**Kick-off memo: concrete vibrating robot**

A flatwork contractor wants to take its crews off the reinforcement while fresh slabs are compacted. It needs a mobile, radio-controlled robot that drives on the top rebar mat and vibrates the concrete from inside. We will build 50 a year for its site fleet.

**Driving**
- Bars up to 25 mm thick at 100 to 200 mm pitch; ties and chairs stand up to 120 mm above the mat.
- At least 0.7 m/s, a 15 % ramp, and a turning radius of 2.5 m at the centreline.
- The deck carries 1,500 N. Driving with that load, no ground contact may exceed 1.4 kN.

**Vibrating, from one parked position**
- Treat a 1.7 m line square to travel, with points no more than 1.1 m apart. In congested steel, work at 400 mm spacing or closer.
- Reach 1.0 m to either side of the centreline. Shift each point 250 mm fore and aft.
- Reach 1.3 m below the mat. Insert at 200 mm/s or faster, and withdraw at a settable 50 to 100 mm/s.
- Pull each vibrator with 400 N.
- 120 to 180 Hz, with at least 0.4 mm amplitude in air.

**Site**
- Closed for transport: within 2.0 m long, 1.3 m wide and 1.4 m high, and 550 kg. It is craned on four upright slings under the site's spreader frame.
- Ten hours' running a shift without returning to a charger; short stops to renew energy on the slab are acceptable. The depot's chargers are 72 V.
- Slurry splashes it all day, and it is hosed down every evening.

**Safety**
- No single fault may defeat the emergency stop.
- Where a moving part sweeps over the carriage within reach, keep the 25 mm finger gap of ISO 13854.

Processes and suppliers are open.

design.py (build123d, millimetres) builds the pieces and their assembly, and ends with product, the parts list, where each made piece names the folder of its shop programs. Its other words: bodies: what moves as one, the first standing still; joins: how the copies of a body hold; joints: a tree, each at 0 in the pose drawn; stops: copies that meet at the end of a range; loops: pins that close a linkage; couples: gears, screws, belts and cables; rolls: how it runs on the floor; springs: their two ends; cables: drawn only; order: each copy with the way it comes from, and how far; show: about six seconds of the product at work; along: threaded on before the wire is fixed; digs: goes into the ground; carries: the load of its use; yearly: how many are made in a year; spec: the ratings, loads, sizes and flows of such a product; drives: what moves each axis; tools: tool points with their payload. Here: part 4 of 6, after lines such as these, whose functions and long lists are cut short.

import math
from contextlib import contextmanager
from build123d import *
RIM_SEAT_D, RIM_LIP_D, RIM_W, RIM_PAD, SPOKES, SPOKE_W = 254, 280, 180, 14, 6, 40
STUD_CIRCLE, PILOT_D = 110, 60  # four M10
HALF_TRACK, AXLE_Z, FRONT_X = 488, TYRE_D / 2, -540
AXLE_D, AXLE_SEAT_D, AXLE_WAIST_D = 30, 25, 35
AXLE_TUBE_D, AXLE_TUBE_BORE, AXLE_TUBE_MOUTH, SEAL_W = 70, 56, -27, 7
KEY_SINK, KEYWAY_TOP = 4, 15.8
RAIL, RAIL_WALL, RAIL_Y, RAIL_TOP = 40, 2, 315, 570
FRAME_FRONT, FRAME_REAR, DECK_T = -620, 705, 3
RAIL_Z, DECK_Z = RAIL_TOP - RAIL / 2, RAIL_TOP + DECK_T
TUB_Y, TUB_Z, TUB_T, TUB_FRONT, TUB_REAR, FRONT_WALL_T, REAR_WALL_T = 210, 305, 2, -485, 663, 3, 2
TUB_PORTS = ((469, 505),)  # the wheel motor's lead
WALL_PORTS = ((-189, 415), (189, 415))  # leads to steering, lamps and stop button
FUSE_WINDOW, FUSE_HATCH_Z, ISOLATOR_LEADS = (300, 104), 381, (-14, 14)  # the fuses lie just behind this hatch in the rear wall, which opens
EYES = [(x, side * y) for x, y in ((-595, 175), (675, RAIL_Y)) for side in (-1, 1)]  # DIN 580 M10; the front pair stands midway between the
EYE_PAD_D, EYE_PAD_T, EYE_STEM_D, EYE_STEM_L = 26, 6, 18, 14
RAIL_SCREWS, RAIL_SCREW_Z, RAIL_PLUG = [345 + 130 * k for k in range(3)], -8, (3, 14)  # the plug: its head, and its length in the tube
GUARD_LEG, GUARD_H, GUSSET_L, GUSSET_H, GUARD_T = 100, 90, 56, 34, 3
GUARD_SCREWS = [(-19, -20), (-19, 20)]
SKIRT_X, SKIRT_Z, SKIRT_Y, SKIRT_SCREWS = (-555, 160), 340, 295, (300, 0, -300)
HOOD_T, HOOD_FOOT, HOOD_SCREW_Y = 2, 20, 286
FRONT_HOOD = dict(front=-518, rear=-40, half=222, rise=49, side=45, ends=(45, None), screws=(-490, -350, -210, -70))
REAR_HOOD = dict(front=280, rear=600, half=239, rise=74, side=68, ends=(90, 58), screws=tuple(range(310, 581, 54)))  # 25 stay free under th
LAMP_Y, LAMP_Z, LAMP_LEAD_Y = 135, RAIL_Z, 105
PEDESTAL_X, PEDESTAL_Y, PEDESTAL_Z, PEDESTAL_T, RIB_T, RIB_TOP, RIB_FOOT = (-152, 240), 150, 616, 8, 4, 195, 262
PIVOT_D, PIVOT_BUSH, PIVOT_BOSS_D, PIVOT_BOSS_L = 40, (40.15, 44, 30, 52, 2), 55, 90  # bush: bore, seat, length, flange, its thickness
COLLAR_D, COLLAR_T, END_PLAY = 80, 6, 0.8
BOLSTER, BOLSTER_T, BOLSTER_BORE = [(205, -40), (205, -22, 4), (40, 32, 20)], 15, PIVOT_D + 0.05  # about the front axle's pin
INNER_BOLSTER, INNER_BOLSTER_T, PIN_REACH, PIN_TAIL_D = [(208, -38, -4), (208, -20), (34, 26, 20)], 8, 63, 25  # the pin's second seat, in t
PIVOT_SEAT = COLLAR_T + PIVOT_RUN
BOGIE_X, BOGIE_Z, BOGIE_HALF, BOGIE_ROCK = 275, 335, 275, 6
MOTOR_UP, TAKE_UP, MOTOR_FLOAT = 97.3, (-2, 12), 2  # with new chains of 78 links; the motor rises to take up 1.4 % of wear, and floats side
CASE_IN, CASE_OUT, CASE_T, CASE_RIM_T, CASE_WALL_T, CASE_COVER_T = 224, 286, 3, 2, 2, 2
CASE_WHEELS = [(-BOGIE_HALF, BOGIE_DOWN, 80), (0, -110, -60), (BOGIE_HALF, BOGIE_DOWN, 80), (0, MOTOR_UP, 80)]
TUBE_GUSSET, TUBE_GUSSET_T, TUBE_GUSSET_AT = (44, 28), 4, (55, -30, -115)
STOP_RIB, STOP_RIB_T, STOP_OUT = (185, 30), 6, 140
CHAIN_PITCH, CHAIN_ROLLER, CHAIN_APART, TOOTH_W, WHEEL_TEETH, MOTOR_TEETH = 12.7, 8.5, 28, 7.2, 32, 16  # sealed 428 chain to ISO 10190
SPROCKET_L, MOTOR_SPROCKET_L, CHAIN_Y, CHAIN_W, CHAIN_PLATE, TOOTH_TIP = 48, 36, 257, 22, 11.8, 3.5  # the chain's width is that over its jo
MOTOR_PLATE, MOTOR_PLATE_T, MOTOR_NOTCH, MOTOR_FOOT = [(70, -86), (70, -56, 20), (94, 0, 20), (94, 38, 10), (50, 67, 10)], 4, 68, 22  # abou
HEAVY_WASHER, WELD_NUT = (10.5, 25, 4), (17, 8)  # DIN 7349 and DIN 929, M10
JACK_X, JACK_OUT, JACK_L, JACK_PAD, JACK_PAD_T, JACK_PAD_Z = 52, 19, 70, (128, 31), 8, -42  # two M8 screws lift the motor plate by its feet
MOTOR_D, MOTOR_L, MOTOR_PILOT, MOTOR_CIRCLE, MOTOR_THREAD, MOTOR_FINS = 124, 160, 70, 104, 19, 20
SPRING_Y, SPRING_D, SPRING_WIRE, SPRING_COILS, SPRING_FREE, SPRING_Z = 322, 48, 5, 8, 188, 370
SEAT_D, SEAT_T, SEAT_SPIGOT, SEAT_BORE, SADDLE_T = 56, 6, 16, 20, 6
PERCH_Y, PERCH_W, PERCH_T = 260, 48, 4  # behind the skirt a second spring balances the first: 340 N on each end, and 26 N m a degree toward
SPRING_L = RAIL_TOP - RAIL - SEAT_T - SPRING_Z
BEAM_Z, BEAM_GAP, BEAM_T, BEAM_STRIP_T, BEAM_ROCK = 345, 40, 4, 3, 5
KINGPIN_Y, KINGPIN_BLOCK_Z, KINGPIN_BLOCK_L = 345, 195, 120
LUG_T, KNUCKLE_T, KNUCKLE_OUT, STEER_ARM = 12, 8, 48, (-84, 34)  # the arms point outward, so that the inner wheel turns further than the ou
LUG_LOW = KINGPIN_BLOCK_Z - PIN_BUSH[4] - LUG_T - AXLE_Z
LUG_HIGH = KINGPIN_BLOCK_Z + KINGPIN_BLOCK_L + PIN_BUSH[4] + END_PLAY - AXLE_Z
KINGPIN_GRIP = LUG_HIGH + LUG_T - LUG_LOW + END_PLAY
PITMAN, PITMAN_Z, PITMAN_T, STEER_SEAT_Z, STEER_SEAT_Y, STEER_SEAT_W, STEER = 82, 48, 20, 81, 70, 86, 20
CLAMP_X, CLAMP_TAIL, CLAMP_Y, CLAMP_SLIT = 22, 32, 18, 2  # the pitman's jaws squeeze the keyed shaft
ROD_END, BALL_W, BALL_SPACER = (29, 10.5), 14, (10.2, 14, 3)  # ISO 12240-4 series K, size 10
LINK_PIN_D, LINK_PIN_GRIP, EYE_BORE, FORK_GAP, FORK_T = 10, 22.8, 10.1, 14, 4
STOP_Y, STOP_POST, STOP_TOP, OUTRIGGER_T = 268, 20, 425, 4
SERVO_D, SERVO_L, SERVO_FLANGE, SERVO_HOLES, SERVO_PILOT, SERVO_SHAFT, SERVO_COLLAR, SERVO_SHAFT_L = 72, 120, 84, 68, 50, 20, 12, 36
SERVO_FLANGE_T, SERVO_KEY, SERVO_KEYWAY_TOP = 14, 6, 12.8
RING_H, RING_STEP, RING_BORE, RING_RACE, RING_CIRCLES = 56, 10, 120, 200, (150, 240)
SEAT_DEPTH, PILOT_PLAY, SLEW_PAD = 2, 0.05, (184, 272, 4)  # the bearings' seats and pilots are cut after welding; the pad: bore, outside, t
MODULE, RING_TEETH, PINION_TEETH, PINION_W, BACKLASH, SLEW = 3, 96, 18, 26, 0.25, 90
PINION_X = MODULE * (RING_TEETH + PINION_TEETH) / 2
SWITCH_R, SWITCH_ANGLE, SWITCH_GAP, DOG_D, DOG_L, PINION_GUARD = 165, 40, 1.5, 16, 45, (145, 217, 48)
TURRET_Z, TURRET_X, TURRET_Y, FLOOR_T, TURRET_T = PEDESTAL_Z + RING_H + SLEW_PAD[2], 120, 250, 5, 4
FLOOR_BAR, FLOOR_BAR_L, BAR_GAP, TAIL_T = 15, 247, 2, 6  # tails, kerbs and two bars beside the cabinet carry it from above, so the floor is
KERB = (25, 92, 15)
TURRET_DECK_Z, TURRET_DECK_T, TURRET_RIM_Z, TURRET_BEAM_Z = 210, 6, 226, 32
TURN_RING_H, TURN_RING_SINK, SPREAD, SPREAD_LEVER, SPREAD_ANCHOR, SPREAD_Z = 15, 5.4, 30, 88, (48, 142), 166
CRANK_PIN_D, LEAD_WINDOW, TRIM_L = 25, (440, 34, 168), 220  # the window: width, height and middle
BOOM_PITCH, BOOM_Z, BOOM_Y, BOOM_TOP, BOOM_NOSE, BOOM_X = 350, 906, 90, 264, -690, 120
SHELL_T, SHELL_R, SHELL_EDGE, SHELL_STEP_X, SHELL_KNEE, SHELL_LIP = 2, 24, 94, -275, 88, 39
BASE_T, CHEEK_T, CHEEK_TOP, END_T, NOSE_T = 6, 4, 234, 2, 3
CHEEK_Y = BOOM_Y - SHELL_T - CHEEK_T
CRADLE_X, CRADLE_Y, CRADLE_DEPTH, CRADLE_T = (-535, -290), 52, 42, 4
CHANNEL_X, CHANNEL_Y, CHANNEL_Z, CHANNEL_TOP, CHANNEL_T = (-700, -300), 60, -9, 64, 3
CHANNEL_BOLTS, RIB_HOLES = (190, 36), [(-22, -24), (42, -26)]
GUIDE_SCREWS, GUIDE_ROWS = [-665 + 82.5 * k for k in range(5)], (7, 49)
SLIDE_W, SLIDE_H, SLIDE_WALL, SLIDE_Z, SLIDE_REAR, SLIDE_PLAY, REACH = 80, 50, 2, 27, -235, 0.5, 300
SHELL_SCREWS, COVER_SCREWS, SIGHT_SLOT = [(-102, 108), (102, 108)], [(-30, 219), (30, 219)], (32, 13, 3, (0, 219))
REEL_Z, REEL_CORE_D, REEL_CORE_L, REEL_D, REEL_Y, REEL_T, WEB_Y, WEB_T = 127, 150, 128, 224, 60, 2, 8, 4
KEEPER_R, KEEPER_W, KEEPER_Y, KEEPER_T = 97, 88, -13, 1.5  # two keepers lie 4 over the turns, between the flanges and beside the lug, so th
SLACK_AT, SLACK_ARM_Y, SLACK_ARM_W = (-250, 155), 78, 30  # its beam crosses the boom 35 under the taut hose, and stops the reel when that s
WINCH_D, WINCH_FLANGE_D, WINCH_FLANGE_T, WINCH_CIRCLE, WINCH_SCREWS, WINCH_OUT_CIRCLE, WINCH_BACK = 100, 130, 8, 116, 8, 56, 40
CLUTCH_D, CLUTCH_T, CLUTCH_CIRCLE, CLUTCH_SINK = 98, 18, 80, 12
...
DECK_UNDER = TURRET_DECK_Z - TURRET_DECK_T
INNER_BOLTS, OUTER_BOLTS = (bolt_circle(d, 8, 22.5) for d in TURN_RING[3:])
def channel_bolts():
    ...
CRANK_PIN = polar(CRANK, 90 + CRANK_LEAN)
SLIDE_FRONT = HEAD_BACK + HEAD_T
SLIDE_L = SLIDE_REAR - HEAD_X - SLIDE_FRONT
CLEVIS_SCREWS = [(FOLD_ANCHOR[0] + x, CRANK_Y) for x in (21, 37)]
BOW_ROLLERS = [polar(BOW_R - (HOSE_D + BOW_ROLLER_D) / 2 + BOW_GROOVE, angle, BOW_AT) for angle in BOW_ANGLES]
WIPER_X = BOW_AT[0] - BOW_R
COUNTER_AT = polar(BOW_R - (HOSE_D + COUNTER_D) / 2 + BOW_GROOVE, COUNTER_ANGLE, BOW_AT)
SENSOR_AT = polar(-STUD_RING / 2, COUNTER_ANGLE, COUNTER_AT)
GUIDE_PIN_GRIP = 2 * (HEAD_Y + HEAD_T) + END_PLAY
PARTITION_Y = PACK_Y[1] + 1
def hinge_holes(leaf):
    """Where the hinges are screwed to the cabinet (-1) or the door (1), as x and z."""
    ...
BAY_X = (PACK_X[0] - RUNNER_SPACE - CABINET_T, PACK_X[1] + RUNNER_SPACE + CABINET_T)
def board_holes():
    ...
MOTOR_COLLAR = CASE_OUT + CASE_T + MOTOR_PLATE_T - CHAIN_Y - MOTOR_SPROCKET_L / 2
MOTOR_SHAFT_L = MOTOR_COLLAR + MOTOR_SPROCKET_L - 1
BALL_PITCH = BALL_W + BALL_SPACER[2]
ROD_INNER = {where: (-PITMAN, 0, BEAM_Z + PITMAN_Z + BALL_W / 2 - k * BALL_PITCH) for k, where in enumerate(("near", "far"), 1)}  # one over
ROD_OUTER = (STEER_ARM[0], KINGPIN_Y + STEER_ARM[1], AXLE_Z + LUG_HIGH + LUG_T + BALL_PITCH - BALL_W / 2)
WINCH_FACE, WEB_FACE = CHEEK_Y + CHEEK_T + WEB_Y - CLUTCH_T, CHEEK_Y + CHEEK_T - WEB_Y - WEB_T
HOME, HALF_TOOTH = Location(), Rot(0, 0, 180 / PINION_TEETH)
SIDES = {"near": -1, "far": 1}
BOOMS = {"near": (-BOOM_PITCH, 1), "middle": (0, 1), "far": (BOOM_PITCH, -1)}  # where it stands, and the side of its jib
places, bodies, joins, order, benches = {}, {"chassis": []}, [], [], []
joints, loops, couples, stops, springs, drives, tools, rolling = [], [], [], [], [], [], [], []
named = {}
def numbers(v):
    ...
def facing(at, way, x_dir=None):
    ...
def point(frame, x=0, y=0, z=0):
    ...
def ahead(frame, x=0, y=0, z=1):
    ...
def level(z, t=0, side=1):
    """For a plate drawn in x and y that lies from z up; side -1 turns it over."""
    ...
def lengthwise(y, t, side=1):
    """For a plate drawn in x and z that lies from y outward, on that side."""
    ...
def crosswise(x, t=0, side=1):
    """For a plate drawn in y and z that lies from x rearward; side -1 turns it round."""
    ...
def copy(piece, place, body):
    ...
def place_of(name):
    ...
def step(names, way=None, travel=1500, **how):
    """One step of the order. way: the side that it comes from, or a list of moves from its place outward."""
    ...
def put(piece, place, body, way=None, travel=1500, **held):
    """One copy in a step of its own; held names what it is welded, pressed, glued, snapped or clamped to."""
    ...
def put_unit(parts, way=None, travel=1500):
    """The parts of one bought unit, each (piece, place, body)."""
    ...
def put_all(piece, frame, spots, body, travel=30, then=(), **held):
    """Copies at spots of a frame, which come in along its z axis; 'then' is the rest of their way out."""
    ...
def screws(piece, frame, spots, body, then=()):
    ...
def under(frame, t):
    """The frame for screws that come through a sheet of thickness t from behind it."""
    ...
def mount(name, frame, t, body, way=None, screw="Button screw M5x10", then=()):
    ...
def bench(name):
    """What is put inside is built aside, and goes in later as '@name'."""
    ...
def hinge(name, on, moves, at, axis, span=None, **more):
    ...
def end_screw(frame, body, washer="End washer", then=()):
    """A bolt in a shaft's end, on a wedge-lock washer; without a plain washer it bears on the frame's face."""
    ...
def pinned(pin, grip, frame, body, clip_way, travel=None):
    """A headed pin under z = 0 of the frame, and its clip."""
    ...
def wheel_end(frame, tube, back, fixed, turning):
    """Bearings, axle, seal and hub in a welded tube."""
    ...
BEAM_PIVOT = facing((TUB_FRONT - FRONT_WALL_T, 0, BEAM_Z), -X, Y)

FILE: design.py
def weld_chassis():
    body, middle = "chassis", (FRAME_FRONT + FRAME_REAR) / 2
    deck = put("Deck", level(RAIL_TOP), body)
    put_all("Clinch nut M5", under(level(RAIL_TOP), 0), hood_screws(FRONT_HOOD) + hood_screws(REAR_HOOD), body, press=deck)
    rails = {side: put("Side rail", Pos(middle, side * RAIL_Y, RAIL_Z), body, -Z, weld=deck) for side in (-1, 1)}
    put("Front rail", Pos(FRAME_FRONT + RAIL / 2, 0, RAIL_Z) * Rot(0, 0, 90), body, -Z, weld=[deck, *rails.values()])
    with bench("tub"):
        tub = put("Tub", HOME, body, weld=deck)
        put_all("Clinch nut M6", level(TUB_Z + TUB_T), battery_bolts(), body, 300, press=tub)
        put("Inner bolster", crosswise(BEAM_PIVOT.position.X + PIN_REACH) * Pos(0, BEAM_Z), body, Z, weld=tub)
    step("@tub", -Z)
    wall = put("Front wall", crosswise(TUB_FRONT - FRONT_WALL_T), body, -Z, weld=[tub, deck])
    with bench("rear wall"):
        back = put("Rear wall", crosswise(TUB_REAR), body, weld=tub)
        put_all("Clinch nut M5", facing((TUB_REAR, 0, FUSE_HATCH_Z), -X, Y), FUSE_HATCH_SCREWS, body, press=back)
    step("@rear wall", X)
    rear = put("Rear rail", Pos(FRAME_REAR - RAIL / 2, 0, RAIL_Z) * Rot(0, 0, 90), body, -Z, weld=[deck, back, *rails.values()])
    put("Cross shaft", facing((BOGIE_X, 0, BOGIE_Z), Y, X), body, Y, weld=tub)
    put("Bolster", crosswise(TUB_FRONT - FRONT_WALL_T - BOLSTER_T) * Pos(0, BEAM_Z), body, -X, weld=wall)
    normal = tangent(*CASE_WHEELS[2:4]) + BOGIE_ROCK
    lift = (Vector(*polar(1, normal - BOGIE_ROCK)).dot(Vector(*CASE_WHEELS[3][:2]))) + CASE_WHEELS[3][2]
    (stop_x, stop_z), (up_x, up_z) = polar(STOP_OUT, normal - 90, polar(lift, normal)), polar(1, normal)
    for where, side in SIDES.items():
        put("Collar", facing((BOGIE_X, side * TUB_Y, BOGIE_Z), Y * side, X), body, Y * side, weld=tub)
        for end in (-1, 1):
            up = Vector(end * up_x, 0, up_z)
            named[where, "bogie stop", end] = put("Stop rib", facing((BOGIE_X + end * stop_x, side * TUB_Y, BOGIE_Z + stop_z), up.cross(Y * side), up), body, [Y * side * 5, Z * -600], weld=tub)
        put("Spring seat", facing((BOGIE_X + BOGIE_HALF, side * SPRING_Y, RAIL_TOP - RAIL), -Z), body, -Z, weld=rails[side])
        put("Spring seat", facing((BOGIE_X - BOGIE_HALF, side * PERCH_Y, RAIL_TOP), -Z), body, -Z, weld=deck)
        cheeks = [put("Outrigger", crosswise(x, OUTRIGGER_T, side), body, -Z, weld=[deck, rails[side]]) for x in (FRONT_X - STOP_POST / 2 - OUTRIGGER_T, FRONT_X + STOP_POST / 2)]
        named[where, "beam stop"] = put("Stop post", Pos(FRONT_X, side * STOP_Y, stop_post_foot()), body, -Z, weld=cheeks)
        corner = Pos(FRAME_REAR - 4, side * (RAIL_Y + RAIL / 2 - 4), RAIL_TOP - RAIL - GUARD_H / 2)
        put("Corner guard", corner * (HOME if side < 0 else Rot(180, 0, 0)), body, -Z, weld=[rails[side], rear])
        put("Corner gusset", Pos(FRAME_FRONT + 6, 0, RAIL_TOP - RAIL) * lengthwise(RAIL_Y + 11, GUARD_T, side), body, -Z, weld=rails[side])
    for x, y in EYES:
        put("Eye pad", Pos(x, y, DECK_Z), body, Z, weld=deck)
    ribs = [put("Cross rib", Pos(0, 0, DECK_Z) * crosswise(x), body, Z, weld=deck) for x in (PEDESTAL_X[0] + 6, PEDESTAL_X[1] - 6 - RIB_T)]
    ribs += [put("Long rib", Pos(0, 0, DECK_Z) * lengthwise(PEDESTAL_Y - 9, RIB_T, side), body, Z, weld=[deck, *ribs[:2]]) for side in (-1, 1)]
    plate = put("Pedestal plate", level(PEDESTAL_Z - PEDESTAL_T), body, Z, weld=ribs)
    put("Pinion guard", level(PEDESTAL_Z + SEAT_DEPTH), body, Z, weld=plate)


def fill_chassis():
    body, floor = "chassis", TUB_Z + TUB_T
    seat = Pos(PINION_X, 0, PEDESTAL_Z - PEDESTAL_T)
    named["slew servo"] = put_unit([("Servo", seat, body), ("Servo shaft", seat * HALF_TOOTH, "pinion")], [Z * -85, X * 260, Z * 400])
    screws("Cap screw M6x20", under(seat, SERVO_FLANGE_T), corners(SERVO_HOLES, SERVO_HOLES), body, [Z * -130, X * 260, Z * 400])  # from below: the servo comes out with the ring in place
    put_all("Proximity switch", level(TURRET_Z - DOG_L - SWITCH_GAP), SLEW_SWITCHES, body, 70)
    put_all("Panel nut", level(PEDESTAL_Z + SEAT_DEPTH), SLEW_SWITCHES, body)
    put_all("Panel nut", under(level(PEDESTAL_Z), PEDESTAL_T), SLEW_SWITCHES, body, 150, [X * 260, Z * 400])
    for side in (-1, 1):
        put("Grommet", facing((TUB_PORTS[0][0], side * (TUB_Y - TUB_T), TUB_PORTS[0][1]), Y * side), body, Y * side, 20, snap="Tub-1")
        put("Rail grommet", facing((FRAME_FRONT + RAIL - RAIL_WALL, side * LAMP_LEAD_Y, LAMP_Z), X), body, [X * 12, Z * -400], snap="Front rail-1")
    for y, z in WALL_PORTS:
        put("Wall grommet", facing((TUB_FRONT - FRONT_WALL_T, y, z), X), body, X, 20, snap="Front wall-1")
    for name, x, y, angle in TUB_UNITS:
        mount(name, Pos(x, y, floor) * Rot(0, 0, angle), TUB_T, body)
    for name, y in (("Front lamp", -LAMP_Y), ("Front lamp", LAMP_Y), ("Stop button", 0)):
        mount(name, facing((FRAME_FRONT, y, LAMP_Z), -X, Y), RAIL_WALL, body, then=[X * RAIL, Z * -400])
    for name, y, z in REAR_UNITS:
        mount(name, facing((TUB_REAR + REAR_WALL_T, y, z), X, Y), REAR_WALL_T, body, then=[X * -60, Z * 400])
    hatch = facing((TUB_REAR + REAR_WALL_T, 0, FUSE_HATCH_Z), X, Y)
    put("Hatch seal", hatch, body, X, glue="Rear wall-1")
    put_all("Door spacer", hatch, FUSE_HATCH_SCREWS, body)
    put("Fuse hatch", hatch * level(DOOR_GAP), body, X)
    screws("Button screw M5x10", hatch * level(DOOR_GAP + HOOD_T), FUSE_HATCH_SCREWS, body)
    for k, side in enumerate((-1, 1), 1):
        put_all("Tapping screw 4.2x9.5", facing((0, side * (RAIL_Y + RAIL / 2), RAIL_Z + RAIL_SCREW_Z), Y * side, X), [(x, 0) for x in RAIL_SCREWS], body)
        for x, way in ((FRAME_FRONT, -X), (FRAME_REAR, X)):
            put("Rail plug", facing((x, side * RAIL_Y, RAIL_Z), way, Y), body, way, 60, press=f"Side rail-{k}")
    put_all("Lifting eye", Pos(0, 0, DECK_Z + EYE_PAD_T), EYES, body)
    put_all("Tapping screw 4.2x9.5", level(DECK_Z), deck_screws(), body)
    for guard in places["Corner guard"]:
        screws("Button screw M5x8", guard * SIDE.location, GUARD_SCREWS, body)


def main_battery():
    floor = Pos(BATTERY_X, 0, TUB_Z)
    put("Main battery", floor, "chassis", [Z * -(BATTERY[2] + 15), X * 1500])
    screws("Button screw M6x12", under(floor, BATTERY_FLANGE[2]), BATTERY_BOLTS, "chassis")


def bushes(piece, frame, length, body, housing):
    """A flanged bush in each end of a boss that stands on the frame."""
    for end in (frame * Pos(0, 0, length), frame * Rot(180, 0, 0)):
        put(piece, end, body, ahead(end), 60, press=housing)


def bogie(where, side):
    body, out, motor_body = f"{where} bogie", Y * side, f"{where} motor shaft"
    frame = Pos(BOGIE_X, 0, BOGIE_Z)
    ends = {f"{where} {axle} wheel": facing((BOGIE_X + x, side * HALF_TRACK, AXLE_Z), out, X) for axle, x in (("middle", -BOGIE_HALF), ("rear", BOGIE_HALF))}
    boss_at = facing((BOGIE_X, side * (TUB_Y + COLLAR_T + PIVOT_BUSH[4]), BOGIE_Z), out, X)
    runs = [frame * facing((0, side * CHAIN_Y - end * CHAIN_APART / 2, 0), Y * -end, X * end) for end in (-1, 1)]  # the chains' planes
    upright = lambda y, way: frame * facing(out * y, out * way, X * (-side * way))  # a face of the case that looks outward (1) or inward (-1)
    outside, inside = upright(CASE_OUT + CASE_T, 1), upright(CASE_IN - CASE_WALL_T, -1)
    face = frame * facing((0, side * (CASE_OUT + CASE_T + MOTOR_PLATE_T), MOTOR_UP), -out, X)
    pad, jacks = frame * facing((0, side * (CASE_OUT + CASE_T), JACK_PAD_Z), Z, X * side), symmetric([(JACK_X, -JACK_OUT)])
    feet = [Vector(BOGIE_X - BOGIE_HALF, side * PERCH_Y, PERCH_TOP + SEAT_T), Vector(BOGIE_X + BOGIE_HALF, side * SPRING_Y, SPRING_Z)]
    with bench(f"{where} motor"):
        motor = put_unit([("Wheel motor", face, body), ("Wheel motor shaft", face, motor_body)])
        put("Motor plate", outside * Pos(0, MOTOR_UP), body, -out)
        screws("Cap screw M8x20", face * level(MOTOR_PLATE_T), bolt_circle(MOTOR_CIRCLE, 4, 45), body)
        driver = put("Motor sprocket", face * level(MOTOR_COLLAR + MOTOR_SPROCKET_L / 2), motor_body, -out)
        end_screw(face * level(MOTOR_SHAFT_L + 1), motor_body)
    with bench(f"{where} case wall"):
        wall = put("Case wall", upright(CASE_IN, -1), body)
        put_all("Clinch nut M5", upright(CASE_IN, 1), CASE_SCREWS, body, press=wall)
    with bench(body):
        plate = put("Case plate", upright(CASE_OUT, 1), body)
        put_all("Clinch nut M5", upright(CASE_OUT, -1), CHAIN_HATCH_SCREWS, body, press=plate)
        put_all("Weld nut M10", upright(CASE_OUT, -1), PLATE_BOLTS, body, weld=plate)
        tubes = [put("Axle tube", end, body, out, weld=plate) for end in ends.values()]
        boss = put("Pivot boss", boss_at, body, out, weld=[plate, wall])
        rim = put("Case rim", upright(CASE_OUT, -1), body, -out, weld=[plate, wall])
        step(f"@{where} case wall", -out)
        put("Jack pad", pad, body, out, weld=plate)
        for tube, end in zip(tubes, (-1, 1)):
            for x, z in (polar(1, angle) for angle in TUBE_GUSSET_AT):
                radial = Vector(end * x, 0, z)
                root = Vector(BOGIE_X + end * BOGIE_HALF, side * (CASE_OUT + CASE_T), AXLE_Z) + radial * (AXLE_TUBE_D / 2)
                put("Tube gusset", facing(root, radial.cross(out), radial), body, out, weld=[tube, plate])
        perch = put("Spring perch", Pos(BOGIE_X - BOGIE_HALF, 0, AXLE_Z) * lengthwise(PERCH_Y - PERCH_T / 2, PERCH_T, side), body, Z, weld=rim)
        saddle = put("Saddle", Pos(BOGIE_X + BOGIE_HALF, 0, AXLE_Z) * lengthwise(SPRING_Y - SADDLE_T / 2, SADDLE_T, side), body, Z, weld=tubes[1])
        for foot, carrier in zip(feet, (perch, saddle)):
            put("Spring seat", Pos(foot - Z * SEAT_T), body, Z, weld=carrier)
        bushes("Pivot bush", boss_at, PIVOT_BOSS_L, body, boss)
        step(f"@{where} motor", out)
        put_all("Heavy washer", outside * level(MOTOR_PLATE_T), PLATE_BOLTS, body)
        screws("Cap screw M10x20", outside * level(MOTOR_PLATE_T + HEAVY_WASHER[2]), PLATE_BOLTS, body)
        put_all("Nut M8", under(pad, 0), jacks, body)
        screws("Hex bolt M8x70", under(pad, JACK_L + JACK_PAD_Z + 2 * MOTOR_PLATE_T - MOTOR_UP - MOTOR_PLATE[0][1]), jacks, body)
        hinge(motor_body, body, motor_body, face.position, -Y)
        for (wheel, end), tube, run, row in zip(ends.items(), tubes, runs, (side, -side)):
            shaft = wheel_end(end, tube, BOGIE_TUBE_END, body, wheel)
            put("Key", end * Pos(AXLE_SEAT_D / 2 - KEY_SINK, 0, SPROCKET_KEY), wheel, [X * 6, out * -80], press=shaft)
            driven = put("Wheel sprocket" if row > 0 else "Inner wheel sprocket", end * level(SPROCKET_KEY), wheel, -out)
            end_screw(end * Pos(0, 0, BOGIE_TUBE_END - SPROCKET_L) * Rot(180, 0, 0), wheel)
            chain = copy("Chain", run, body)  # the outer chain is joined at its hatch, the inner one on its wheel's sprocket
            step(chain, in_place="wound")
            hinge(wheel, body, wheel, end.position, -Y)
            couples.append({"follows": wheel, "drive": motor_body, "between": [driven, driver], "belt": chain})
        for piece, seat, spots, holes in (("Case cover", inside, AXLES, CASE_SCREWS), ("Chain hatch", outside, CHAIN_HATCHES, CHAIN_HATCH_SCREWS)):
            put_all(piece, seat, spots, body)
            screws("Button screw M5x8", seat * level(CASE_COVER_T), holes, body)
    step("@" + body, out)
    end_screw(facing((BOGIE_X, side * (TUB_Y + PIVOT_SEAT), BOGIE_Z), out), "chassis", "Pivot washer")
    for foot in feet:
        springs.append({"copy": put("Bogie spring", Pos(foot), body, out), "from": [body, numbers(foot)], "to": ["chassis", numbers(foot + Z * SPRING_L)]})
    skirt = Pos(sum(SKIRT_X) / 2, side * SKIRT_Y, RAIL_TOP - RAIL) * Rot(0, 0, 0 if side > 0 else 180)
    put("Skirt", skirt, "chassis", [Z * -4, out * 50, Z * 400])
    put_all("Tapping screw 4.2x9.5", skirt * under(HOME, HOOD_T), [(x, SKIRT_Y - RAIL_Y) for x in SKIRT_SCREWS], "chassis")
    hinge(f"{where} rock", "chassis", body, frame.position, -Y, (-BOGIE_ROCK, BOGIE_ROCK), holds_by="load")  # it rocks where the mat is uneven
    stops.extend({"joint": f"{where} rock", "at": end * BOGIE_ROCK, "between": [rim, named[where, "bogie stop", end]]} for end in (-1, 1))
    # 1.2 kW at 3000 rpm through 45:1; the chains double this at the two wheels
    drives.append({"joint": motor_body, "by": motor, "rated": 154, "peak": 300, "speed": 400, "brake": True})
    return ends


def tie_rods():
    """Each ball is bolted tight between two spacers, which leave its head room to tilt."""
    centre, spacer = Pos(FRONT_X - PITMAN, 0, BEAM_Z + PITMAN_Z), BALL_SPACER[2]
    put("Ball spacer", under(centre, 0), "pitman", -Z)
    for (where, side), piece in zip(SIDES.items(), ("Tie rod", "Far tie rod")):
        rod, knuckle = f"{where} tie rod", f"{where} knuckle"
        inner, outer = (Vector(FRONT_X + p[0], side * p[1], p[2]) for p in (ROD_INNER[where], ROD_OUTER))
        arm = Pos(outer - Z * (BALL_W / 2 + spacer))
        put("Ball spacer", arm, knuckle, -X)
        put(piece, facing(inner, Z, (outer.X - inner.X, outer.Y - inner.Y, 0)), rod, -X)
        put("Ball spacer", under(Pos(inner), BALL_W / 2), "pitman", -Z)
        put("Ball spacer", arm * level(BALL_PITCH), knuckle, Z)
        screws("Hex bolt M10x45", arm * level(BALL_PITCH + spacer), [(0, 0)], knuckle)
        put_all("Lock nut M10", under(arm, LUG_T), [(0, 0)], knuckle)
        hinge(rod, "pitman", rod, inner, Z)
        loops.append({"between": [rod, knuckle], "at": numbers(outer), "axis": [0, 0, 1]})
    screws("Hex bolt M10x70", under(centre, 2 * BALL_PITCH + spacer), [(0, 0)], "pitman")
    put_all("Lock nut M10", centre * level(PITMAN_T), [(0, 0)], "pitman", then=[X * -200])


def front_axle():
    body, frame, ends = "beam", Pos(FRONT_X, 0, BEAM_Z), {}
    for where, side in SIDES.items():
        knuckle, wheel, at = f"{where} knuckle", f"{where} front wheel", Pos(FRONT_X, side * KINGPIN_Y, AXLE_Z)
        ends[wheel] = facing((FRONT_X, side * HALF_TRACK, AXLE_Z), Y * side, X)
        with bench(knuckle):
            web = put("Knuckle web", at * lengthwise(KNUCKLE_OUT, KNUCKLE_T, side), knuckle)
            tube = put("Knuckle tube", ends[wheel], knuckle, Y * side, weld=web)
            put("Lower lug", at * level(LUG_LOW, LUG_T, side), knuckle, Y * -side, weld=web)
            put("Steering arm", at * level(LUG_HIGH, LUG_T, side), knuckle, Y * -side, weld=web)
            wheel_end(ends[wheel], tube, KNUCKLE_TUBE_END, knuckle, wheel)
            end_screw(ends[wheel] * Pos(0, 0, KNUCKLE_TUBE_END) * Rot(180, 0, 0), wheel)
        hinge(f"{where} kingpin", body, knuckle, at.position, Z)
        hinge(wheel, knuckle, wheel, ends[wheel].position, -Y)
    with bench("front axle"):
        plates = [put("Beam plate", frame * crosswise(BEAM_GAP / 2), body)]
        blocks = {side: put("Kingpin block", Pos(FRONT_X, side * KINGPIN_Y, KINGPIN_BLOCK_Z), body, -X, weld=plates[0]) for side in (-1, 1)}
        strips = [put(name, frame, body, -X, weld=[plates[0], *blocks.values()]) for name in ("Beam top", "Beam bottom")]
        plates.append(put("Beam plate", frame * crosswise(-BEAM_GAP / 2 - BEAM_T), body, -X, weld=[*strips, *blocks.values()]))
        boss_at = BEAM_PIVOT * Pos(0, 0, BOLSTER_T + PIVOT_BUSH[4])
        boss = put("Pivot boss", boss_at, body, -X, weld=plates)
        with bench("steering seat"):
            seat = put("Steering seat", frame, body, weld=strips[0])
            put_all("Clinch nut M6", under(frame * level(STEER_SEAT_Z), BEAM_T), corners(SERVO_HOLES, SERVO_HOLES), body, 60, press=seat)
        step("@steering seat", Z)
        bushes("Pivot bush", boss_at, PIVOT_BOSS_L, body, boss)
        pitman = put("Pitman", frame * level(PITMAN_Z), "pitman", -X)
        face = frame * facing((0, 0, STEER_SEAT_Z), -Z, X)
        servo = put_unit([("Steering servo", face, body), ("Steering servo shaft", face, "pitman")], Z)
        screws("Cap screw M6x25", under(face, SERVO_FLANGE_T), corners(SERVO_HOLES, SERVO_HOLES), body)
        screws("Cap screw M8x35", frame * facing((CLAMP_X, -CLAMP_Y, PITMAN_Z + PITMAN_T / 2), -Y), [(0, 0)], "pitman")
        joins.append([pitman, servo[1], "clamp"])
        for where, side in SIDES.items():
            bushes("Pin bush", Pos(FRONT_X, side * KINGPIN_Y, KINGPIN_BLOCK_Z), KINGPIN_BLOCK_L, body, blocks[side])
            step(f"@{where} knuckle", Y * side)
            pinned("Kingpin", KINGPIN_GRIP, Pos(FRONT_X, side * KINGPIN_Y, AXLE_Z + LUG_HIGH + LUG_T), f"{where} knuckle", -X)
            stops.append({"joint": "beam rock", "at": side * BEAM_ROCK, "between": [strips[0], named[where, "beam stop"]]})
    step("@front axle", [X * -7, Z * -1500])
    put("Beam pin", BEAM_PIVOT, "chassis", -X)
    end_screw(under(BEAM_PIVOT, PIN_REACH + INNER_BOLSTER_T), "chassis", then=[X * 30, Z * 400])
    tie_rods()
    hinge("beam rock", "chassis", body, frame.position, X, (-BEAM_ROCK, BEAM_ROCK), holds_by="load")  # it rocks where the mat is uneven
    hinge("steer", body, "pitman", frame.position, Z, (-STEER, STEER))
    drives.append({"joint": "steer", "by": servo, "rated": 120, "peak": 190, "speed": 40, "brake": True})  # 200 W at 3000 rpm through 256:1
    return ends


def wheels(ends):
    for k, (wheel, end) in enumerate(ends.items()):
        out = ahead(end)
        tyre, rim = put_unit([("Tyre", end, wheel), ("Rim", end, wheel)], out)
        screws("Hex bolt M10x25", end * Pos(0, 0, RIM_PAD), bolt_circle(STUD_CIRCLE, 4, 45), wheel)
        put("Hub cap", end, wheel, out, 80, press=rim)
        rolling.append([wheel, tyre])


def slewing_ring():
    body, seat = "chassis", Pos(0, 0, PEDESTAL_Z)
    for name, sizes in (("Front hood", FRONT_HOOD), ("Rear hood", REAR_HOOD)):
        put(name, level(DECK_Z), body, Z)
        screws("Button screw M5x10", level(DECK_Z + HOOD_T), hood_screws(sizes), body)
    shaft = Pos(PINION_X, 0, PEDESTAL_Z - PEDESTAL_T + SERVO_COLLAR)
    pinion = put("Pinion", shaft * HALF_TOOTH, "pinion", Z)
    end_screw(shaft * Pos(0, 0, PINION_W), "pinion")
    _, ring = put_unit([("Slewing ring", seat, body), ("Slewing ring gear", seat, "turret")], Z)
    screws("Cap screw M8x50", seat * Pos(0, 0, RING_H - RING_STEP - 8), bolt_circle(RING_CIRCLES[0], 6), body)
    hinge("slew", body, "turret", seat.position, Z, (-SLEW, SLEW), after={f"{where} reach": REACH for where in BOOMS})
    hinge("pinion", body, "pinion", shaft.position, Z)
    couples.append({"follows": "pinion", "drive": "slew", "ratio": -RING_TEETH / PINION_TEETH, "between": [pinion, ring]})
    drives.append({"joint": "slew", "by": named["slew servo"], "rated": 230, "peak": 250, "speed": 20, "brake": True})  # 48 N m through 96:18; the driver's current limit keeps the peak to what one spread actuator bears


TURRET = Pos(0, 0, TURRET_Z)
CABINET = Pos(CABINET_X, 0, TURRET_Z + FLOOR_T)
RUNNERS = [CABINET * facing((x + way * CABINET_T, RUNNER_Y, RUNNER_Z), X * way, Y) for x, way in zip(BAY_X, (1, -1))]
STOW, HANG = 420, 148


def weld_turret():
    body = "turret"
    floor = put("Turret floor", TURRET, body)
    put("Slew pad", TURRET, body, -Z, weld=floor)
    for side in (-1, 1):
        put("Slew dog", TURRET * Pos(*polar(SWITCH_R, side * (SWITCH_ANGLE + SLEW + 3))), body, -Z, weld=floor)
    back = put("Turret back", TURRET * crosswise(TURRET_IN), body, Z, weld=floor)
    sides = [put("Turret side", TURRET * lengthwise(TURRET_Y - TURRET_T, TURRET_T, side), body, Z, weld=[floor, back]) for side in (-1, 1)]
    front = put("Turret front", TURRET * crosswise(-TURRET_X), body, Z, weld=[floor, *sides])
    with bench("turret deck"):
        deck = put("Turret deck", TURRET * level(DECK_UNDER), body, weld=[front, back, *sides])
        for where, side in SIDES.items():
            named[where, "anchor"] = put("Anchor pin", TURRET * Pos(SPREAD_ANCHOR[0], side * SPREAD_ANCHOR[1], DECK_UNDER), body, -Z, weld=deck)
            put("Ring pad", TURRET * Pos(0, side * BOOM_PITCH, TURRET_DECK_Z), body, Z, weld=deck)
    step("@turret deck", Z)
    for side in (-1, 1):
        put("Turret rim", TURRET * lengthwise(WING_Y - TURRET_T, TURRET_T, side), body, Z, weld=[deck, front, back])
        rib = put("Turret tail", TURRET * lengthwise(TURRET_Y - TAIL_T, TAIL_T, side), body, Z, weld=[floor, back])
        kerb = put("Kerb", CABINET * Pos(-BAR_GAP - KERB[0] / 2, side * (TURRET_Y + KERB[1] / 2), KERB[2] / 2) * Rot(0, 0, 90), body, Z, weld=[floor, rib])
        put("Floor bar", CABINET * Pos(-BAR_GAP, side * (CABINET_Y + BAR_GAP + FLOOR_BAR / 2), FLOOR_BAR / 2), body, Z, weld=[floor, kerb])
    for y, _ in BOOMS.values():
        put("Deck grommet", TURRET * Pos(0, y, DECK_UNDER), body, Z, 30, snap=deck)
    put("Edge trim", TURRET * Pos(TURRET_IN, 0, LEAD_WINDOW[2] - LEAD_WINDOW[1] / 2), body, [Z * 12, X * 100], glue=back)


def loom_clip(frame, sheet, then):
    """A P-clip on a standoff that is pressed in from the far face of a sheet, where the frame lies."""
    put("Standoff M5", frame, "turret", -ahead(frame), 30, press=sheet)
    put_all("Loom clip", frame * level(BACKPLATE_OFF), [(0, 0)], "turret", 10, then)
    screws("Button screw M5x8", frame * level(BACKPLATE_OFF + 1), [(0, 0)], "turret", then)

def cabinet():
    body, wall = "turret", CABINET * crosswise(0)
    plate, lips, outside = (wall * Pos(0, 0, x) for x in (BACKPLATE_OFF, CABINET_L, CABINET_L + DOOR_GAP + CABINET_T))
    far_wall = CABINET * facing((0, CABINET_Y - CABINET_T, 0), -Y, X)
    with bench("backplate"):
        backplate = put("Backplate", plate, body)
        for spot in board_holes():
            put("Standoff M3", plate * Pos(*spot), body, -X, 30, press=backplate)
        for name, y, z, angle in PLATE_UNITS:
            mount(name, plate * Pos(y, z, BACKPLATE_T) * Rot(0, 0, angle), BACKPLATE_T, body)
        put_all("Boom board", plate * Pos(0, 0, BOARD_OFF), BOARDS, body)
        screws("Cap screw M3x6", plate * Pos(0, 0, BOARD_OFF + BOARD[2]), board_holes(), body)
    with bench("door"):
        door = put("Door", CABINET * Pos(CABINET_L + DOOR_GAP, 0, 0), body)
        put_all("Clinch nut M4", CABINET * facing((0, CABINET_Y + DOOR_PLAY, 0), -Y, X), hinge_holes(1), body, 10, [X * -100], press=door)
        for name, y, z, angle in DOOR_UNITS:
            mount(name, outside * Pos(y, z), CABINET_T, body)
        loom_clip(facing(point(outside, *DOOR_CLIP), -X, Z), door, [X * -100])
    with bench("cabinet"):
        shell = put("Cabinet body", CABINET, body)
        partition = put("Partition", CABINET * lengthwise(PARTITION_Y, CABINET_T), body, -Y, weld=shell)
        put_all("Clinch nut M6", CABINET * level(CABINET_T), CABINET_BOLTS, body, 10, [Z * 25, X * 400], press=shell)
        for inward, row in ((Z, DOOR_SCREWS[::2]), (-Z, DOOR_SCREWS[1::2])):
            put_all("Clinch nut M5", under(lips, CABINET_T), [(y, -z) for y, z in row], body, 10, [inward * 30, X * 100], press=shell)
        put_all("Clinch nut M5", wall * Pos(0, 0, CABINET_T), bolt_circle(LATCH_HOLES, 2, 0, LATCH_AT) + bolt_circle(ENTRY_HOLES, 2, 0, ENTRY_AT), body, 100, [Z * 20, X * 300], press=shell)
        for spot in BACKPLATE_SCREWS:
            put("Standoff M5", wall * Pos(*spot), body, -X, 30, press=shell)
        with bench("bay"):
            bay = [put("Bay", CABINET, body, weld=partition)]
            bay.append(put("Bay roof", CABINET, body, Z, weld=[partition, bay[0]]))
            for half, runner in zip(bay, RUNNERS):
                put_all("Clinch nut M4", under(runner, CABINET_T), RUNNER_SCREWS, body, press=half)
        step("@bay", -Y)
        near = put("Cabinet near side", CABINET * lengthwise(CABINET_Y - CABINET_T, CABINET_T, -1), body, -Y, weld=[shell, *bay])
        with bench("far side"):
            far = put("Cabinet far side", CABINET * lengthwise(CABINET_Y - CABINET_T, CABINET_T), body, weld=shell)
            put_all("Clinch nut M4", far_wall, hinge_holes(-1), body, press=far)
        step("@far side", Y)
        for side, sheet in ((-1, near), (1, far)):
            put("Jamb", lips * Pos(side * (CABINET_Y - DOOR_SEAL[0] / 2), CABINET_H / 2, -CABINET_T), body, X, weld=[shell, sheet])
        put("Cabinet post", wall * level(-POST_T), body, -X, weld=shell)
        for runner in RUNNERS:
            put("Runner", runner, body, [ahead(runner) * 30, Y * -400])
            screws("Button screw M4x6", runner * level(1.5), RUNNER_SCREWS, body, [ahead(runner) * 30, Y * -400])
        put("Cable entry", wall, body, -X)
        screws("Cap screw M5x20", under(wall * Pos(*ENTRY_AT), ENTRY[2]), bolt_circle(ENTRY_HOLES, 2), body)
        put("Gland", under(wall * Pos(*GLAND_AT), 0), body, -X)
        put("Gland nut", wall * Pos(*GLAND_AT, CABINET_T), body, [X * 255, Z * 40, X * 100])
        step("@backplate", [X * 20, Y * -9, X * 400])
        screws("Button screw M5x10", plate * Pos(0, 0, BACKPLATE_T), BACKPLATE_SCREWS, body)
        for name, (x, z) in (("Fan", FAN_AT), ("Inlet filter", FILTER_AT)):
            vent = far_wall * Pos(x, z)
            put(name, vent, body, [Y * -3, X * (200 - x), Y * -40, X * 300])
            screws("Button screw M5x10", under(vent, CABINET_T), corners(FAN_HOLES, FAN_HOLES), body)
            put("Vent hood", under(vent, CABINET_T), body, Y, glue=far)
        for name, x, z, angle in SIDE_UNITS:
            mount(name, far_wall * Pos(x, z) * Rot(0, 0, angle), CABINET_T, body, [Y * -40, X * 300])
        loom_clip(facing(point(far_wall, *WALL_CLIP, -CABINET_T), -Y, -Z), far, [Y * -40, X * 300])
        put("Rail grommet", CABINET * lengthwise(PARTITION_Y, CABINET_T) * Pos(*AERIAL_PORT), body, [Y * 12, Z * -40, X * 300], snap=partition)
        put_all("Aerial", CABINET * level(CABINET_H), AERIALS, body)
        put_all("Panel nut", under(CABINET * level(CABINET_H), CABINET_T), [(x, -y) for x, y in AERIALS], body, 14, [X * 76, Z * -30, X * 200])
        mount("Distributor", CABINET * Pos(*DISTRIBUTOR_AT, CABINET_T) * Rot(0, 0, 90), CABINET_T, body, [Z * 30, X * 300])
        put("Door seal", lips, body, X, glue=shell)
        put_all("Door spacer", lips, DOOR_SCREWS, body)
        step("@door", X)
        screws("Button screw M5x10", outside, DOOR_SCREWS, body)
        for z in HINGE_Z:
            put_unit([(leaf, under(far_wall * Pos(HINGE_X, z), CABINET_T), body) for leaf in ("Hinge", "Hinge leaf")], Y)
        for leaf, lift in ((-1, 0), (1, DOOR_PLAY + CABINET_T)):
            screws("Button screw M4x8", under(far_wall, CABINET_T + lift + HINGE_T), [(x, -z) for x, z in hinge_holes(leaf)], body)


def poker_battery():
    body, middle = "turret", sum(PACK_X) / 2
    handles = [("Pack handle", CABINET * facing((middle, PLUG_AT[0], z), way, X), body) for z, way in ((PACK_Z[1], Z), (PACK_Z[0], -Z))]
    with bench("pack"):
        pack, *_ = put_unit([("Poker battery", CABINET, body), *handles])
        for runner in RUNNERS:
            put("Runner rail", runner * level(RUNNER_SPACE - RUNNER_T), body, -ahead(runner))
            screws("Button screw M4x6", under(runner, 1.5 - RUNNER_SPACE), RUNNER_SCREWS, body)
    step("@pack", -Y)
    put("Notice", CABINET * lengthwise(-PACK_Y[0], PLAQUE_T, -1), body, -Y, glue=pack)
    latch = CABINET * facing((0, *LATCH_AT), -X, Y)
    put("Latch", latch, body, [X * -30, Y * -400])
    screws("Button screw M5x10", latch * Pos(0, 0, 4), bolt_circle(LATCH_HOLES, 2), body, [X * -15, Y * -400])
    put("Plug", CABINET * facing((PACK_X[0], *PLUG_AT), -X, -Z), body, -X, 60, press=pack)


def actuator(name, size, rear, front, pin_axis, on, moves, way=None):
    """A screw actuator between two pins; it swings about the rear one, and its motor lies toward pin_axis."""
    closed, stroke = {"Short": (ACTUATOR_CLOSED, SHORT_STROKE), "Long": (LONG_CLOSED, REACH)}[size]
    along = (front - rear).normalized()
    case, rod = f"{name} case", f"{name} rod"
    parts = put_unit([(f"{size} actuator", facing(rear, along.cross(pin_axis), along), case), (f"{size} rod", facing(front, along.cross(pin_axis), along), rod)], way)
    out = (front - rear).length - closed
    hinge(case, on, case, rear, pin_axis)
    joints.append({"name": rod, "type": "slide", "on": case, "moves": rod, "at": numbers(front), "axis": numbers(along), "range": numbers((-out, stroke - out))})
    loops.append({"between": [rod, moves], "at": numbers(front), "axis": numbers(pin_axis)})
    named[name] = parts[0]
    return parts


def rollers(pieces, axle, frame, spots, half, body, way):
    """Each roller goes in between the side plates on its axle."""
    for piece, (x, z) in zip(pieces, spots):
        place = frame * facing((x, 0, z), Y, X)
        with bench(name := f"{body} roller at {x}"):
            put(axle, place, body)
            put(piece, place, body, Y)
        step("@" + name, way)
    for side in (-1, 1):
        screws("Button screw M6x12", frame * facing((0, side * half, 0), Y * side, X), [(x, -side * z) for x, z in spots], body)


def bow(where, frame):
    """The arc of rollers goes into the head as one cassette; one of its four rollers counts the hose."""
    head, wheel = f"{where} head", f"{where} counter"
    walls = {side: (frame * facing((0, side * HEAD_Y, 0), Y * side, X), [(x, -side * z) for x, z in BOW_POSTS]) for side in (-1, 1)}
    axles = [frame * facing((x, 0, z), Y, X) for x, z in (COUNTER_AT, *BOW_ROLLERS)]
    for side, (wall, spots) in walls.items():
        with bench(f"{where} bow plate {side}"):
            plate = put("Bow plate", frame * lengthwise(BOW_Y, HEAD_T, side), head)
            for spot in spots:
                put("Bow post", under(wall * Pos(*spot), 0), head, Y * side, weld=plate)
    with bench(f"{where} wiper"):
        seat = frame * Pos(WIPER_X, 0, WIPER_Z - HEAD_T / 2)
        put("Hose wiper", seat, head, -Z, 30, snap=put("Wiper plate", seat, head))
    with bench(f"{where} bow"):
        step(f"@{where} bow plate -1")
        step(f"@{where} wiper", Y)
        put("Measuring roller", axles[0], wheel, Y)
        put_all("Set screw M5x6", axles[0] * level(BOW_Y - ROLLER_PLAY), bolt_circle(STUD_RING, STUDS, 45), wheel, 50)
        for axle in axles[1:]:
            put("Bow roller", axle, head, Y)
        put("Trumpet", frame * Pos(WIPER_X, 0, TRUMPET_Z), head, Y)
        step(f"@{where} bow plate 1", Y)
        for side in (-1, 1):
            screws("Button screw M4x10", frame * facing((WIPER_X, side * CAGE_H / 2, TRUMPET_Z), Y * side, Z), [(z, 0) for z in TRUMPET_SCREWS], head)
        pins = [pinned("Cage pin", CAGE_H + END_PLAY, axle * level(CAGE_H / 2), head, SIDE.from_local_coords(polar(1, angle))) for axle, angle in zip(axles, (COUNTER_ANGLE, *BOW_ANGLES))]
    step(f"@{where} bow", Z)
    for wall, spots in walls.values():
        screws("Button screw M6x12", wall * level(HEAD_T), spots, head)
    hinge(wheel, head, wheel, axles[0].position, -Y)
    named[where, "bow pin"] = pins[0]


def head_and_guide(where, frame):
    head, guide = f"{where} head", f"{where} guide"
    hub_at = frame * facing((0, 0, 0), Y, X)
    with bench(guide):
        hub = put("Guide hub", hub_at, guide)
        for y in (CRANK_Y - FORK_GAP / 2 - FORK_T, CRANK_Y + FORK_GAP / 2):
            put("Crank", frame * lengthwise(y, FORK_T), guide, Y, weld=hub)
        sides = [put("Guide side", frame * lengthwise(GUIDE_Y, GUIDE_T, side), guide, Y * side, weld=hub) for side in (-1, 1)]
        put("Switch bar", frame * crosswise(SWITCH_BAR_X), guide, X, weld=sides)
        put("Guide brace", frame * crosswise(GUIDE_BRACE_X), guide, X, weld=sides)
        mouth = frame * Pos(HOSE_X, 0, MOUTH_Z)
        put("Mouth", mouth, guide, -Z, weld=sides)
        bushes("Pin bush", hub_at * Pos(0, 0, -GUIDE_HUB_Y), 2 * GUIDE_HUB_Y, guide, hub)
        put("Fairlead", mouth * level(GUIDE_T), guide, X)
        screws("Button screw M4x12", under(mouth, 0), corners(*FAIRLEAD_SCREWS), guide)
        named[where, "home"] = mount("Home switch", frame * facing((SWITCH_BAR_X, 0, SWITCH_Z), -X, Y), GUIDE_T, guide)
        rollers(["Guide roller"] * 2, "Guide axle", frame, GUIDE_ROLLERS, GUIDE_Y + GUIDE_T, guide, -X)
    anchor, crank = (point(frame, x, CRANK_Y, z) for x, z in (FOLD_ANCHOR, CRANK_PIN))
    with bench(f"{where} fold actuator"):
        fold = actuator(f"{where} fold", "Short", anchor, crank, Y, head, guide)
        block = put("Clevis block", Pos(anchor), head, X)
        put("Dowel 10x40", facing(anchor - Y * (CLEVIS_BLOCK[1] / 2), Y), head, -Y, press=block)
    with bench(head):
        back = put("Head back", frame * crosswise(HEAD_BACK), head)
        slide = put("Slide", frame * Pos(SLIDE_FRONT + SLIDE_L / 2, 0, SLIDE_Z - HEAD_Z), head, X, weld=back)
        pin_at = frame * Pos(REACH_PIN_X, 0, REACH_Z - HEAD_Z)
        for side in (-1, 1):
            put("Actuator lug", pin_at * Rot(0, 90, 0) * lengthwise(FORK_GAP / 2, FORK_T, side), head, X, weld=back)
        sides = [put(name, frame * lengthwise(HEAD_Y, HEAD_T, side), head, Y * side, weld=back) for name, side in (("Head near side", -1), ("Head far side", 1))]
        front = put("Head front", frame * crosswise(HEAD_FRONT), head, -X, weld=sides)
        low = put("Bumper tab", frame * Pos(HEAD_FRONT, 0, HEAD_WALL_Z[0]), head, -X, weld=front)
        posts = [put("Bumper post", frame * Pos(HEAD_FRONT + x, y, HEAD_WALL_Z[0] + HEAD_T), head, Z, weld=low) for x, y in BUMPER_POSTS]
        put("Bumper tab", frame * Pos(HEAD_FRONT, 0, HEAD_WALL_Z[1] - HEAD_T), head, Z, weld=[front, *posts])
        bow(where, frame)
        rollers(["Pinch roller"], "Head axle", frame, [PINCH_AT], HEAD_Y + HEAD_T, head, Z)
        for side in (-1, 1):
            screws("Button screw M4x6", frame * facing((0, side * (HEAD_Y + HEAD_T), 0), Y * side, X), [(x, -side * z) for x, z in HEAD_SCREWS], head)
        named[where, "counter"] = put("Proximity switch", frame * facing((SENSOR_AT[0], BOW_Y + ROLLER_PLAY, SENSOR_AT[1]), -Y), head, Y, 60)
        named[where, "splitter"] = mount("Splitter", frame * facing((HEAD_BACK, 0, SPLITTER_Z), -X, Y), HEAD_T, head, Z)
        step("@" + guide, -Z)
        pinned("Guide pin", GUIDE_PIN_GRIP, frame * facing((0, HEAD_Y + HEAD_T, 0), Y), head, -Z)
        step(f"@{where} fold actuator", X)
        screws("Button screw M6x12", frame * level(SLIDE_Z - HEAD_Z + SLIDE_H / 2), CLEVIS_SCREWS, head)
        pinned("Link pin", LINK_PIN_GRIP, facing(crank - Y * (FORK_GAP / 2 + FORK_T), -Y), guide, Z, 100)
    hinge(f"{where} fold", head, guide, frame.position, Y, FOLD, after={f"{where} reach": REACH})
    drives.append({"joint": f"{where} fold", "by": fold, "rated": 77, "peak": 100, "speed": 9, "brake": True})
    return pin_at


def boom(where, y, hand):
    body, reel, head = "turret" if where == "middle" else f"{where} boom", f"{where} reel", f"{where} head"
    frame, jib_side = Pos(0, y, BOOM_Z), Y * hand
    drive_face, root_face = (frame * facing((0, side * (CHEEK_Y + CHEEK_T), REEL_Z), Y * -side, x_dir) for side, x_dir in ((-hand, X * hand), (hand, X)))
    pin_at = head_and_guide(where, frame * Pos(HEAD_X, 0, HEAD_Z))
    with bench(reel):
        axis = frame * facing((0, 0, REEL_Z), jib_side, X)
        core = put("Reel core", axis * Rot(0, 0, -hand * CORE_HOLE_ANGLE), reel)
        put("Reel web", axis * Pos(0, 0, WEB_Y), reel, jib_side, weld=core)
        for z, way in ((REEL_Y, jib_side), (-REEL_Y - REEL_T, -jib_side)):
            drum = put("Reel flange", axis * Pos(0, 0, z), reel, way, weld=core)
        lug = frame * Pos((REEL_CORE_D + HOSE_LUG) / 2, hand * HOSE_LUG_Y, REEL_Z + HOSE_LUG_T / 2)
        put("Hose lug", lug, reel, X, weld=core)
        put("Core grommet", place_of(core) * facing((REEL_CORE_D / 2 - REEL_T, 0, HOSE_LUG_Y), X), reel, ahead(place_of(core), 1, 0, 0), 60, snap=core)
    with bench(f"{where} shell"):
        shell = put("Shell", frame, body)
        nose = put("Nose", frame * crosswise(BOOM_NOSE), body, -X, weld=shell)
        put("Top keeper", frame * Pos(0, hand * KEEPER_Y, REEL_Z), body, -Z, weld=shell)
        cage = put("Cage", frame * Pos(BOOM_NOSE, 0, HOSE_Z), body, -X, weld=nose)
        for side in (-1, 1):
            put("Cage gusset", frame * Pos(BOOM_NOSE, 0, HOSE_Z - CAGE_H / 2) * lengthwise(CAGE_W / 2 - 7, CAGE_T, side), body, -Z, weld=[nose, cage])
        put("Nose boss", frame * crosswise(BOOM_NOSE - NOSE_T) * Pos(*NOSE_BOSS_AT), body, -X, weld=nose)
        for x, across in CAGE_ROLLERS:
            put("Cage roller", frame * Pos(x, across, HOSE_Z), body, Y * math.copysign(1, across), 100)
            pinned("Cage pin", CAGE_H + END_PLAY, frame * Pos(x, across, HOSE_Z + CAGE_H / 2), body, -X, 160)
        behind = frame * Pos(BOOM_NOSE + NOSE_T, 0, HOSE_Z)
        with bench(f"{where} fork"):
            fork = put("Roller fork", behind, body)
            put_all("Clinch nut M5", behind * crosswise(CAGE_T), FORK_SCREWS, body, press=fork)
            axle = behind * facing((FORK_ROLLER[0], 0, FORK_ROLLER[1]), Y)
            put("Cage roller", axle, body, X)
            pinned("Cage pin", CAGE_H + END_PLAY, axle * Pos(0, 0, CAGE_H / 2), body, X)
        step(f"@{where} fork", X)
        screws("Button screw M5x10", under(behind * crosswise(0), NOSE_T), [(y, -z) for y, z in FORK_SCREWS], body)
        mount("Boom lamp", frame * facing((BOOM_NOSE, 0, NOSE_LAMP_Z), -X, Y), NOSE_T, body)
        put("Wall grommet", frame * crosswise(BOOM_NOSE) * Pos(*NOSE_PORT), body, -X, 60, snap=nose)
        if where != "middle":
            put("Sign", frame * Pos(SIGN_AT[0], 0, SIGN_AT[1]) * lengthwise(BOOM_Y, PLAQUE_T, -hand), body, -jib_side, glue=shell)
    with bench(f"{where} boom"):
        base = put("Boom base", frame, body)
        named[where, "crank"] = put("Crank pin", frame * Pos(SPREAD_LEVER, 0, -SEAT_DEPTH), body, -Z, weld=base)
        feet = [put("Keeper foot", frame * Pos(0, hand * KEEPER_Y, 0) * Rot(0, 0, angle), body, Z, weld=base) for angle in (0, 180)]
        put("Keeper", frame * Pos(0, hand * KEEPER_Y, REEL_Z) * SIDE.location, body, Z, weld=feet)
        cheeks = [put(name, frame * lengthwise(CHEEK_Y, CHEEK_T, side), body, Z, weld=base) for name, side in (("Jib", hand), ("Cheek", -hand))]
        gate = put("Reel gate", frame * crosswise(-BOOM_X), body, Z, weld=[base, *cheeks])
        put("Slack arm", frame * lengthwise(SLACK_ARM_Y, END_T, hand), body, -X, weld=gate)
        hatch = frame * crosswise(BOOM_X) * Pos(0, REEL_Z)
        with bench(f"{where} boom end"):
            end = put("Boom end", frame * crosswise(BOOM_X - END_T), body, weld=[base, *cheeks])
            put_all("Clinch nut M5", under(hatch, END_T), HATCH_SCREWS, body, press=end)
        step(f"@{where} boom end", Z)
        if where != "middle":
            ring = frame * level(-TURN_RING_H)
            put_unit([("Turn ring", ring, body), ("Turn ring inner", ring, "turret")], -Z)
            screws("Cap screw M5x16", under(ring, -TURN_RING_SINK), OUTER_BOLTS, body)
        cradle = put("Cradle", frame * Pos(sum(CRADLE_X) / 2, 0, CHANNEL_Z) * Rot(0, 0, 0 if hand > 0 else 180), body, -jib_side, weld=cheeks[0])
        put_all("Clinch nut M6", under(frame * level(CHANNEL_Z), CRADLE_T), channel_bolts(), body, 300, press=cradle)
        ribs = [frame * Pos(0, 0, CHANNEL_Z) * crosswise(x, CRADLE_T, hand) for x in (CRADLE_X[0], CRADLE_X[1] - CRADLE_T)]
        for rib in [put("Cradle rib", place, body, -Z, weld=[cradle, cheeks[0]]) for place in ribs]:
            put("Rib grommet", place_of(rib) * Pos(*RIB_HOLES[1]), body, [X * 12, Z * -400], snap=rib)
        with bench(f"{where} channel"):
            channel = put("Channel", frame, body)
            put("Clinch nut M5", frame * Pos(LEAD_CLIP_X, 0, CHANNEL_Z + CHANNEL_T), body, Z, press=channel)
            bridge = put("Bridge", frame * Pos(REACH_ANCHOR, 0, CHANNEL_TOP - CHANNEL_T), body, Z, weld=channel)
            for side in (-1, 1):
                put("Actuator lug", frame * Pos(REACH_ANCHOR, 0, REACH_Z) * lengthwise(FORK_GAP / 2, FORK_T, side), body, Z, weld=bridge)
        step(f"@{where} channel", Z)
        screws("Button screw M6x12", frame * level(CHANNEL_Z + CHANNEL_T), channel_bolts(), body)
        for side in (-1, 1):
            put("Liner", frame * Pos(sum(CHANNEL_X) / 2, 0, 0) * Rot(0, 0, 0 if side > 0 else 180), body, -X)
            screws("Button screw M5x16", frame * facing((0, side * CHANNEL_Y, GUIDE_ROWS[0]), Y * side, X), [(x, 0) for x in GUIDE_SCREWS], body)
        named[where, "junction"] = mount("Junction box", frame * facing((JUNCTION_AT[0], hand * CHEEK_Y, JUNCTION_AT[1]), -jib_side, X), CHEEK_T, body, screw="Button screw M5x12")
        named[where, "slack"] = mount("Slack switch", frame * facing((SLACK_AT[0], hand * SLACK_ARM_Y, SLACK_AT[1]), -jib_side, X), END_T, body)
        clip = frame * facing((LEAD_CLIP_X, 0, CHANNEL_Z), -Z, X)
        put("Lead clip", clip, body, -Z)
        screws("Button screw M5x8", clip * level(1), [(0, 0)], body)
        step("@" + reel, Z)
        with bench(f"{where} winch"):
            winch = put_unit([("Winch", drive_face, body), ("Winch flange", drive_face, reel)])
            put("Slip clutch", drive_face * level(WINCH_FACE), reel, jib_side)
            screws("Cap screw M6x16", drive_face * level(WINCH_FACE + CLUTCH_T - CLUTCH_SINK), bolt_circle(WINCH_OUT_CIRCLE, 4, 45), reel, [jib_side * 20])
        step(f"@{where} winch", -jib_side)
        screws("Cap screw M4x12", under(drive_face, WINCH_FLANGE_T), bolt_circle(WINCH_CIRCLE, WINCH_SCREWS, 22.5), body)
        screws("Cap screw M6x16", axis * level(WEB_Y + WEB_T), bolt_circle(CLUTCH_CIRCLE, 4), reel)
        named[where, "winch"], (named[where, "slip ring"], _) = winch[0], put_unit([("Slip ring", root_face, body), ("Slip ring rotor", root_face, reel)], jib_side)
        put("Root plate", under(root_face, 0), body, jib_side)
        screws("Button screw M4x6", under(root_face, END_T), bolt_circle(WINCH_CIRCLE, WINCH_SCREWS, 22.5), body)
        screws("Button screw M5x10", under(root_face, END_T), bolt_circle(SLIP_RING_HOLES, 2), body)
        step("@" + head, -X)
        rear = point(frame, REACH_ANCHOR, 0, REACH_Z)
        reach = actuator(f"{where} reach", "Long", rear, pin_at.position, jib_side, body, head, Z)
        for at, on in ((rear, body), (pin_at.position, head)):
            pinned("Link pin", LINK_PIN_GRIP, facing(at - Y * (FORK_GAP / 2 + FORK_T), -Y), on, Z)
        step(f"@{where} shell", Z)
        with bench(f"{where} cover"):
            rim = frame * facing((0, -hand * BOOM_Y, REEL_Z), -jib_side, X * hand)
            put("Cover ear", rim, body, ahead(rim, 0, 1, 0), weld=put("Drive cover", rim, body))
        step(f"@{where} cover", -jib_side)
        for side in (-1, 1):
            wall = lambda out, spots: (frame * facing((0, side * out, 0), Y * side, X), [(x, -side * z) for x, z in spots])
            screws("Button screw M5x16", *wall(CHANNEL_Y + SHELL_T, [(x, GUIDE_ROWS[1]) for x in GUIDE_SCREWS]), body)
            screws("Button screw M4x6", *wall(BOOM_Y, SHELL_SCREWS + (COVER_SCREWS if side == hand else [])), body)
            if side != hand:
                screws("Button screw M4x8", *wall(BOOM_Y + COVER_T, COVER_SCREWS), body)
        named[where, "hose tail"] = put("Hose tail", lug, reel, [Z * (TAIL_L + 1), X * 200])
        screws("Set screw M6x10", lug * facing((TAIL_GROOVE / 2 + 10, 0, -HOSE_LUG_T / 2), X), [(0, 0)], reel, [X * 100])
        put("Wash hatch", hatch, body, X)
        screws("Button screw M5x8", hatch * level(END_T), HATCH_SCREWS, body)
    hinge(f"{where} reel", body, reel, axis.position, -Y, (round(-STOW / HOSE_RATIO), round(PAYOUT / HOSE_RATIO)))
    joints.append({"name": f"{where} reach", "type": "slide", "on": body, "moves": head, "at": numbers(point(frame, CHANNEL_X[0], 0, SLIDE_Z)), "axis": [-1, 0, 0], "range": [0, REACH]})
    stops.extend({"joint": f"{where} reach", "at": at, "between": reach[::-1]} for at in (0, REACH))
    drives.append({"joint": f"{where} reel", "by": winch, "rated": 34, "peak": 34, "speed": 180, "brake": True})
    drives.append({"joint": f"{where} reach", "by": reach, "rated": 1000, "peak": 1300, "speed": 20, "brake": True})
    couples.append({"follows": f"{where} feed", "drive": f"{where} reel", "ratio": HOSE_RATIO, "drum": drum})


HOSE_RATIO = math.radians(REEL_CORE_D + HOSE_D) / 2
PAYOUT = POKER_DEPTH + POKER_TOP - POKER_L + REACH  # the full depth with the head run out
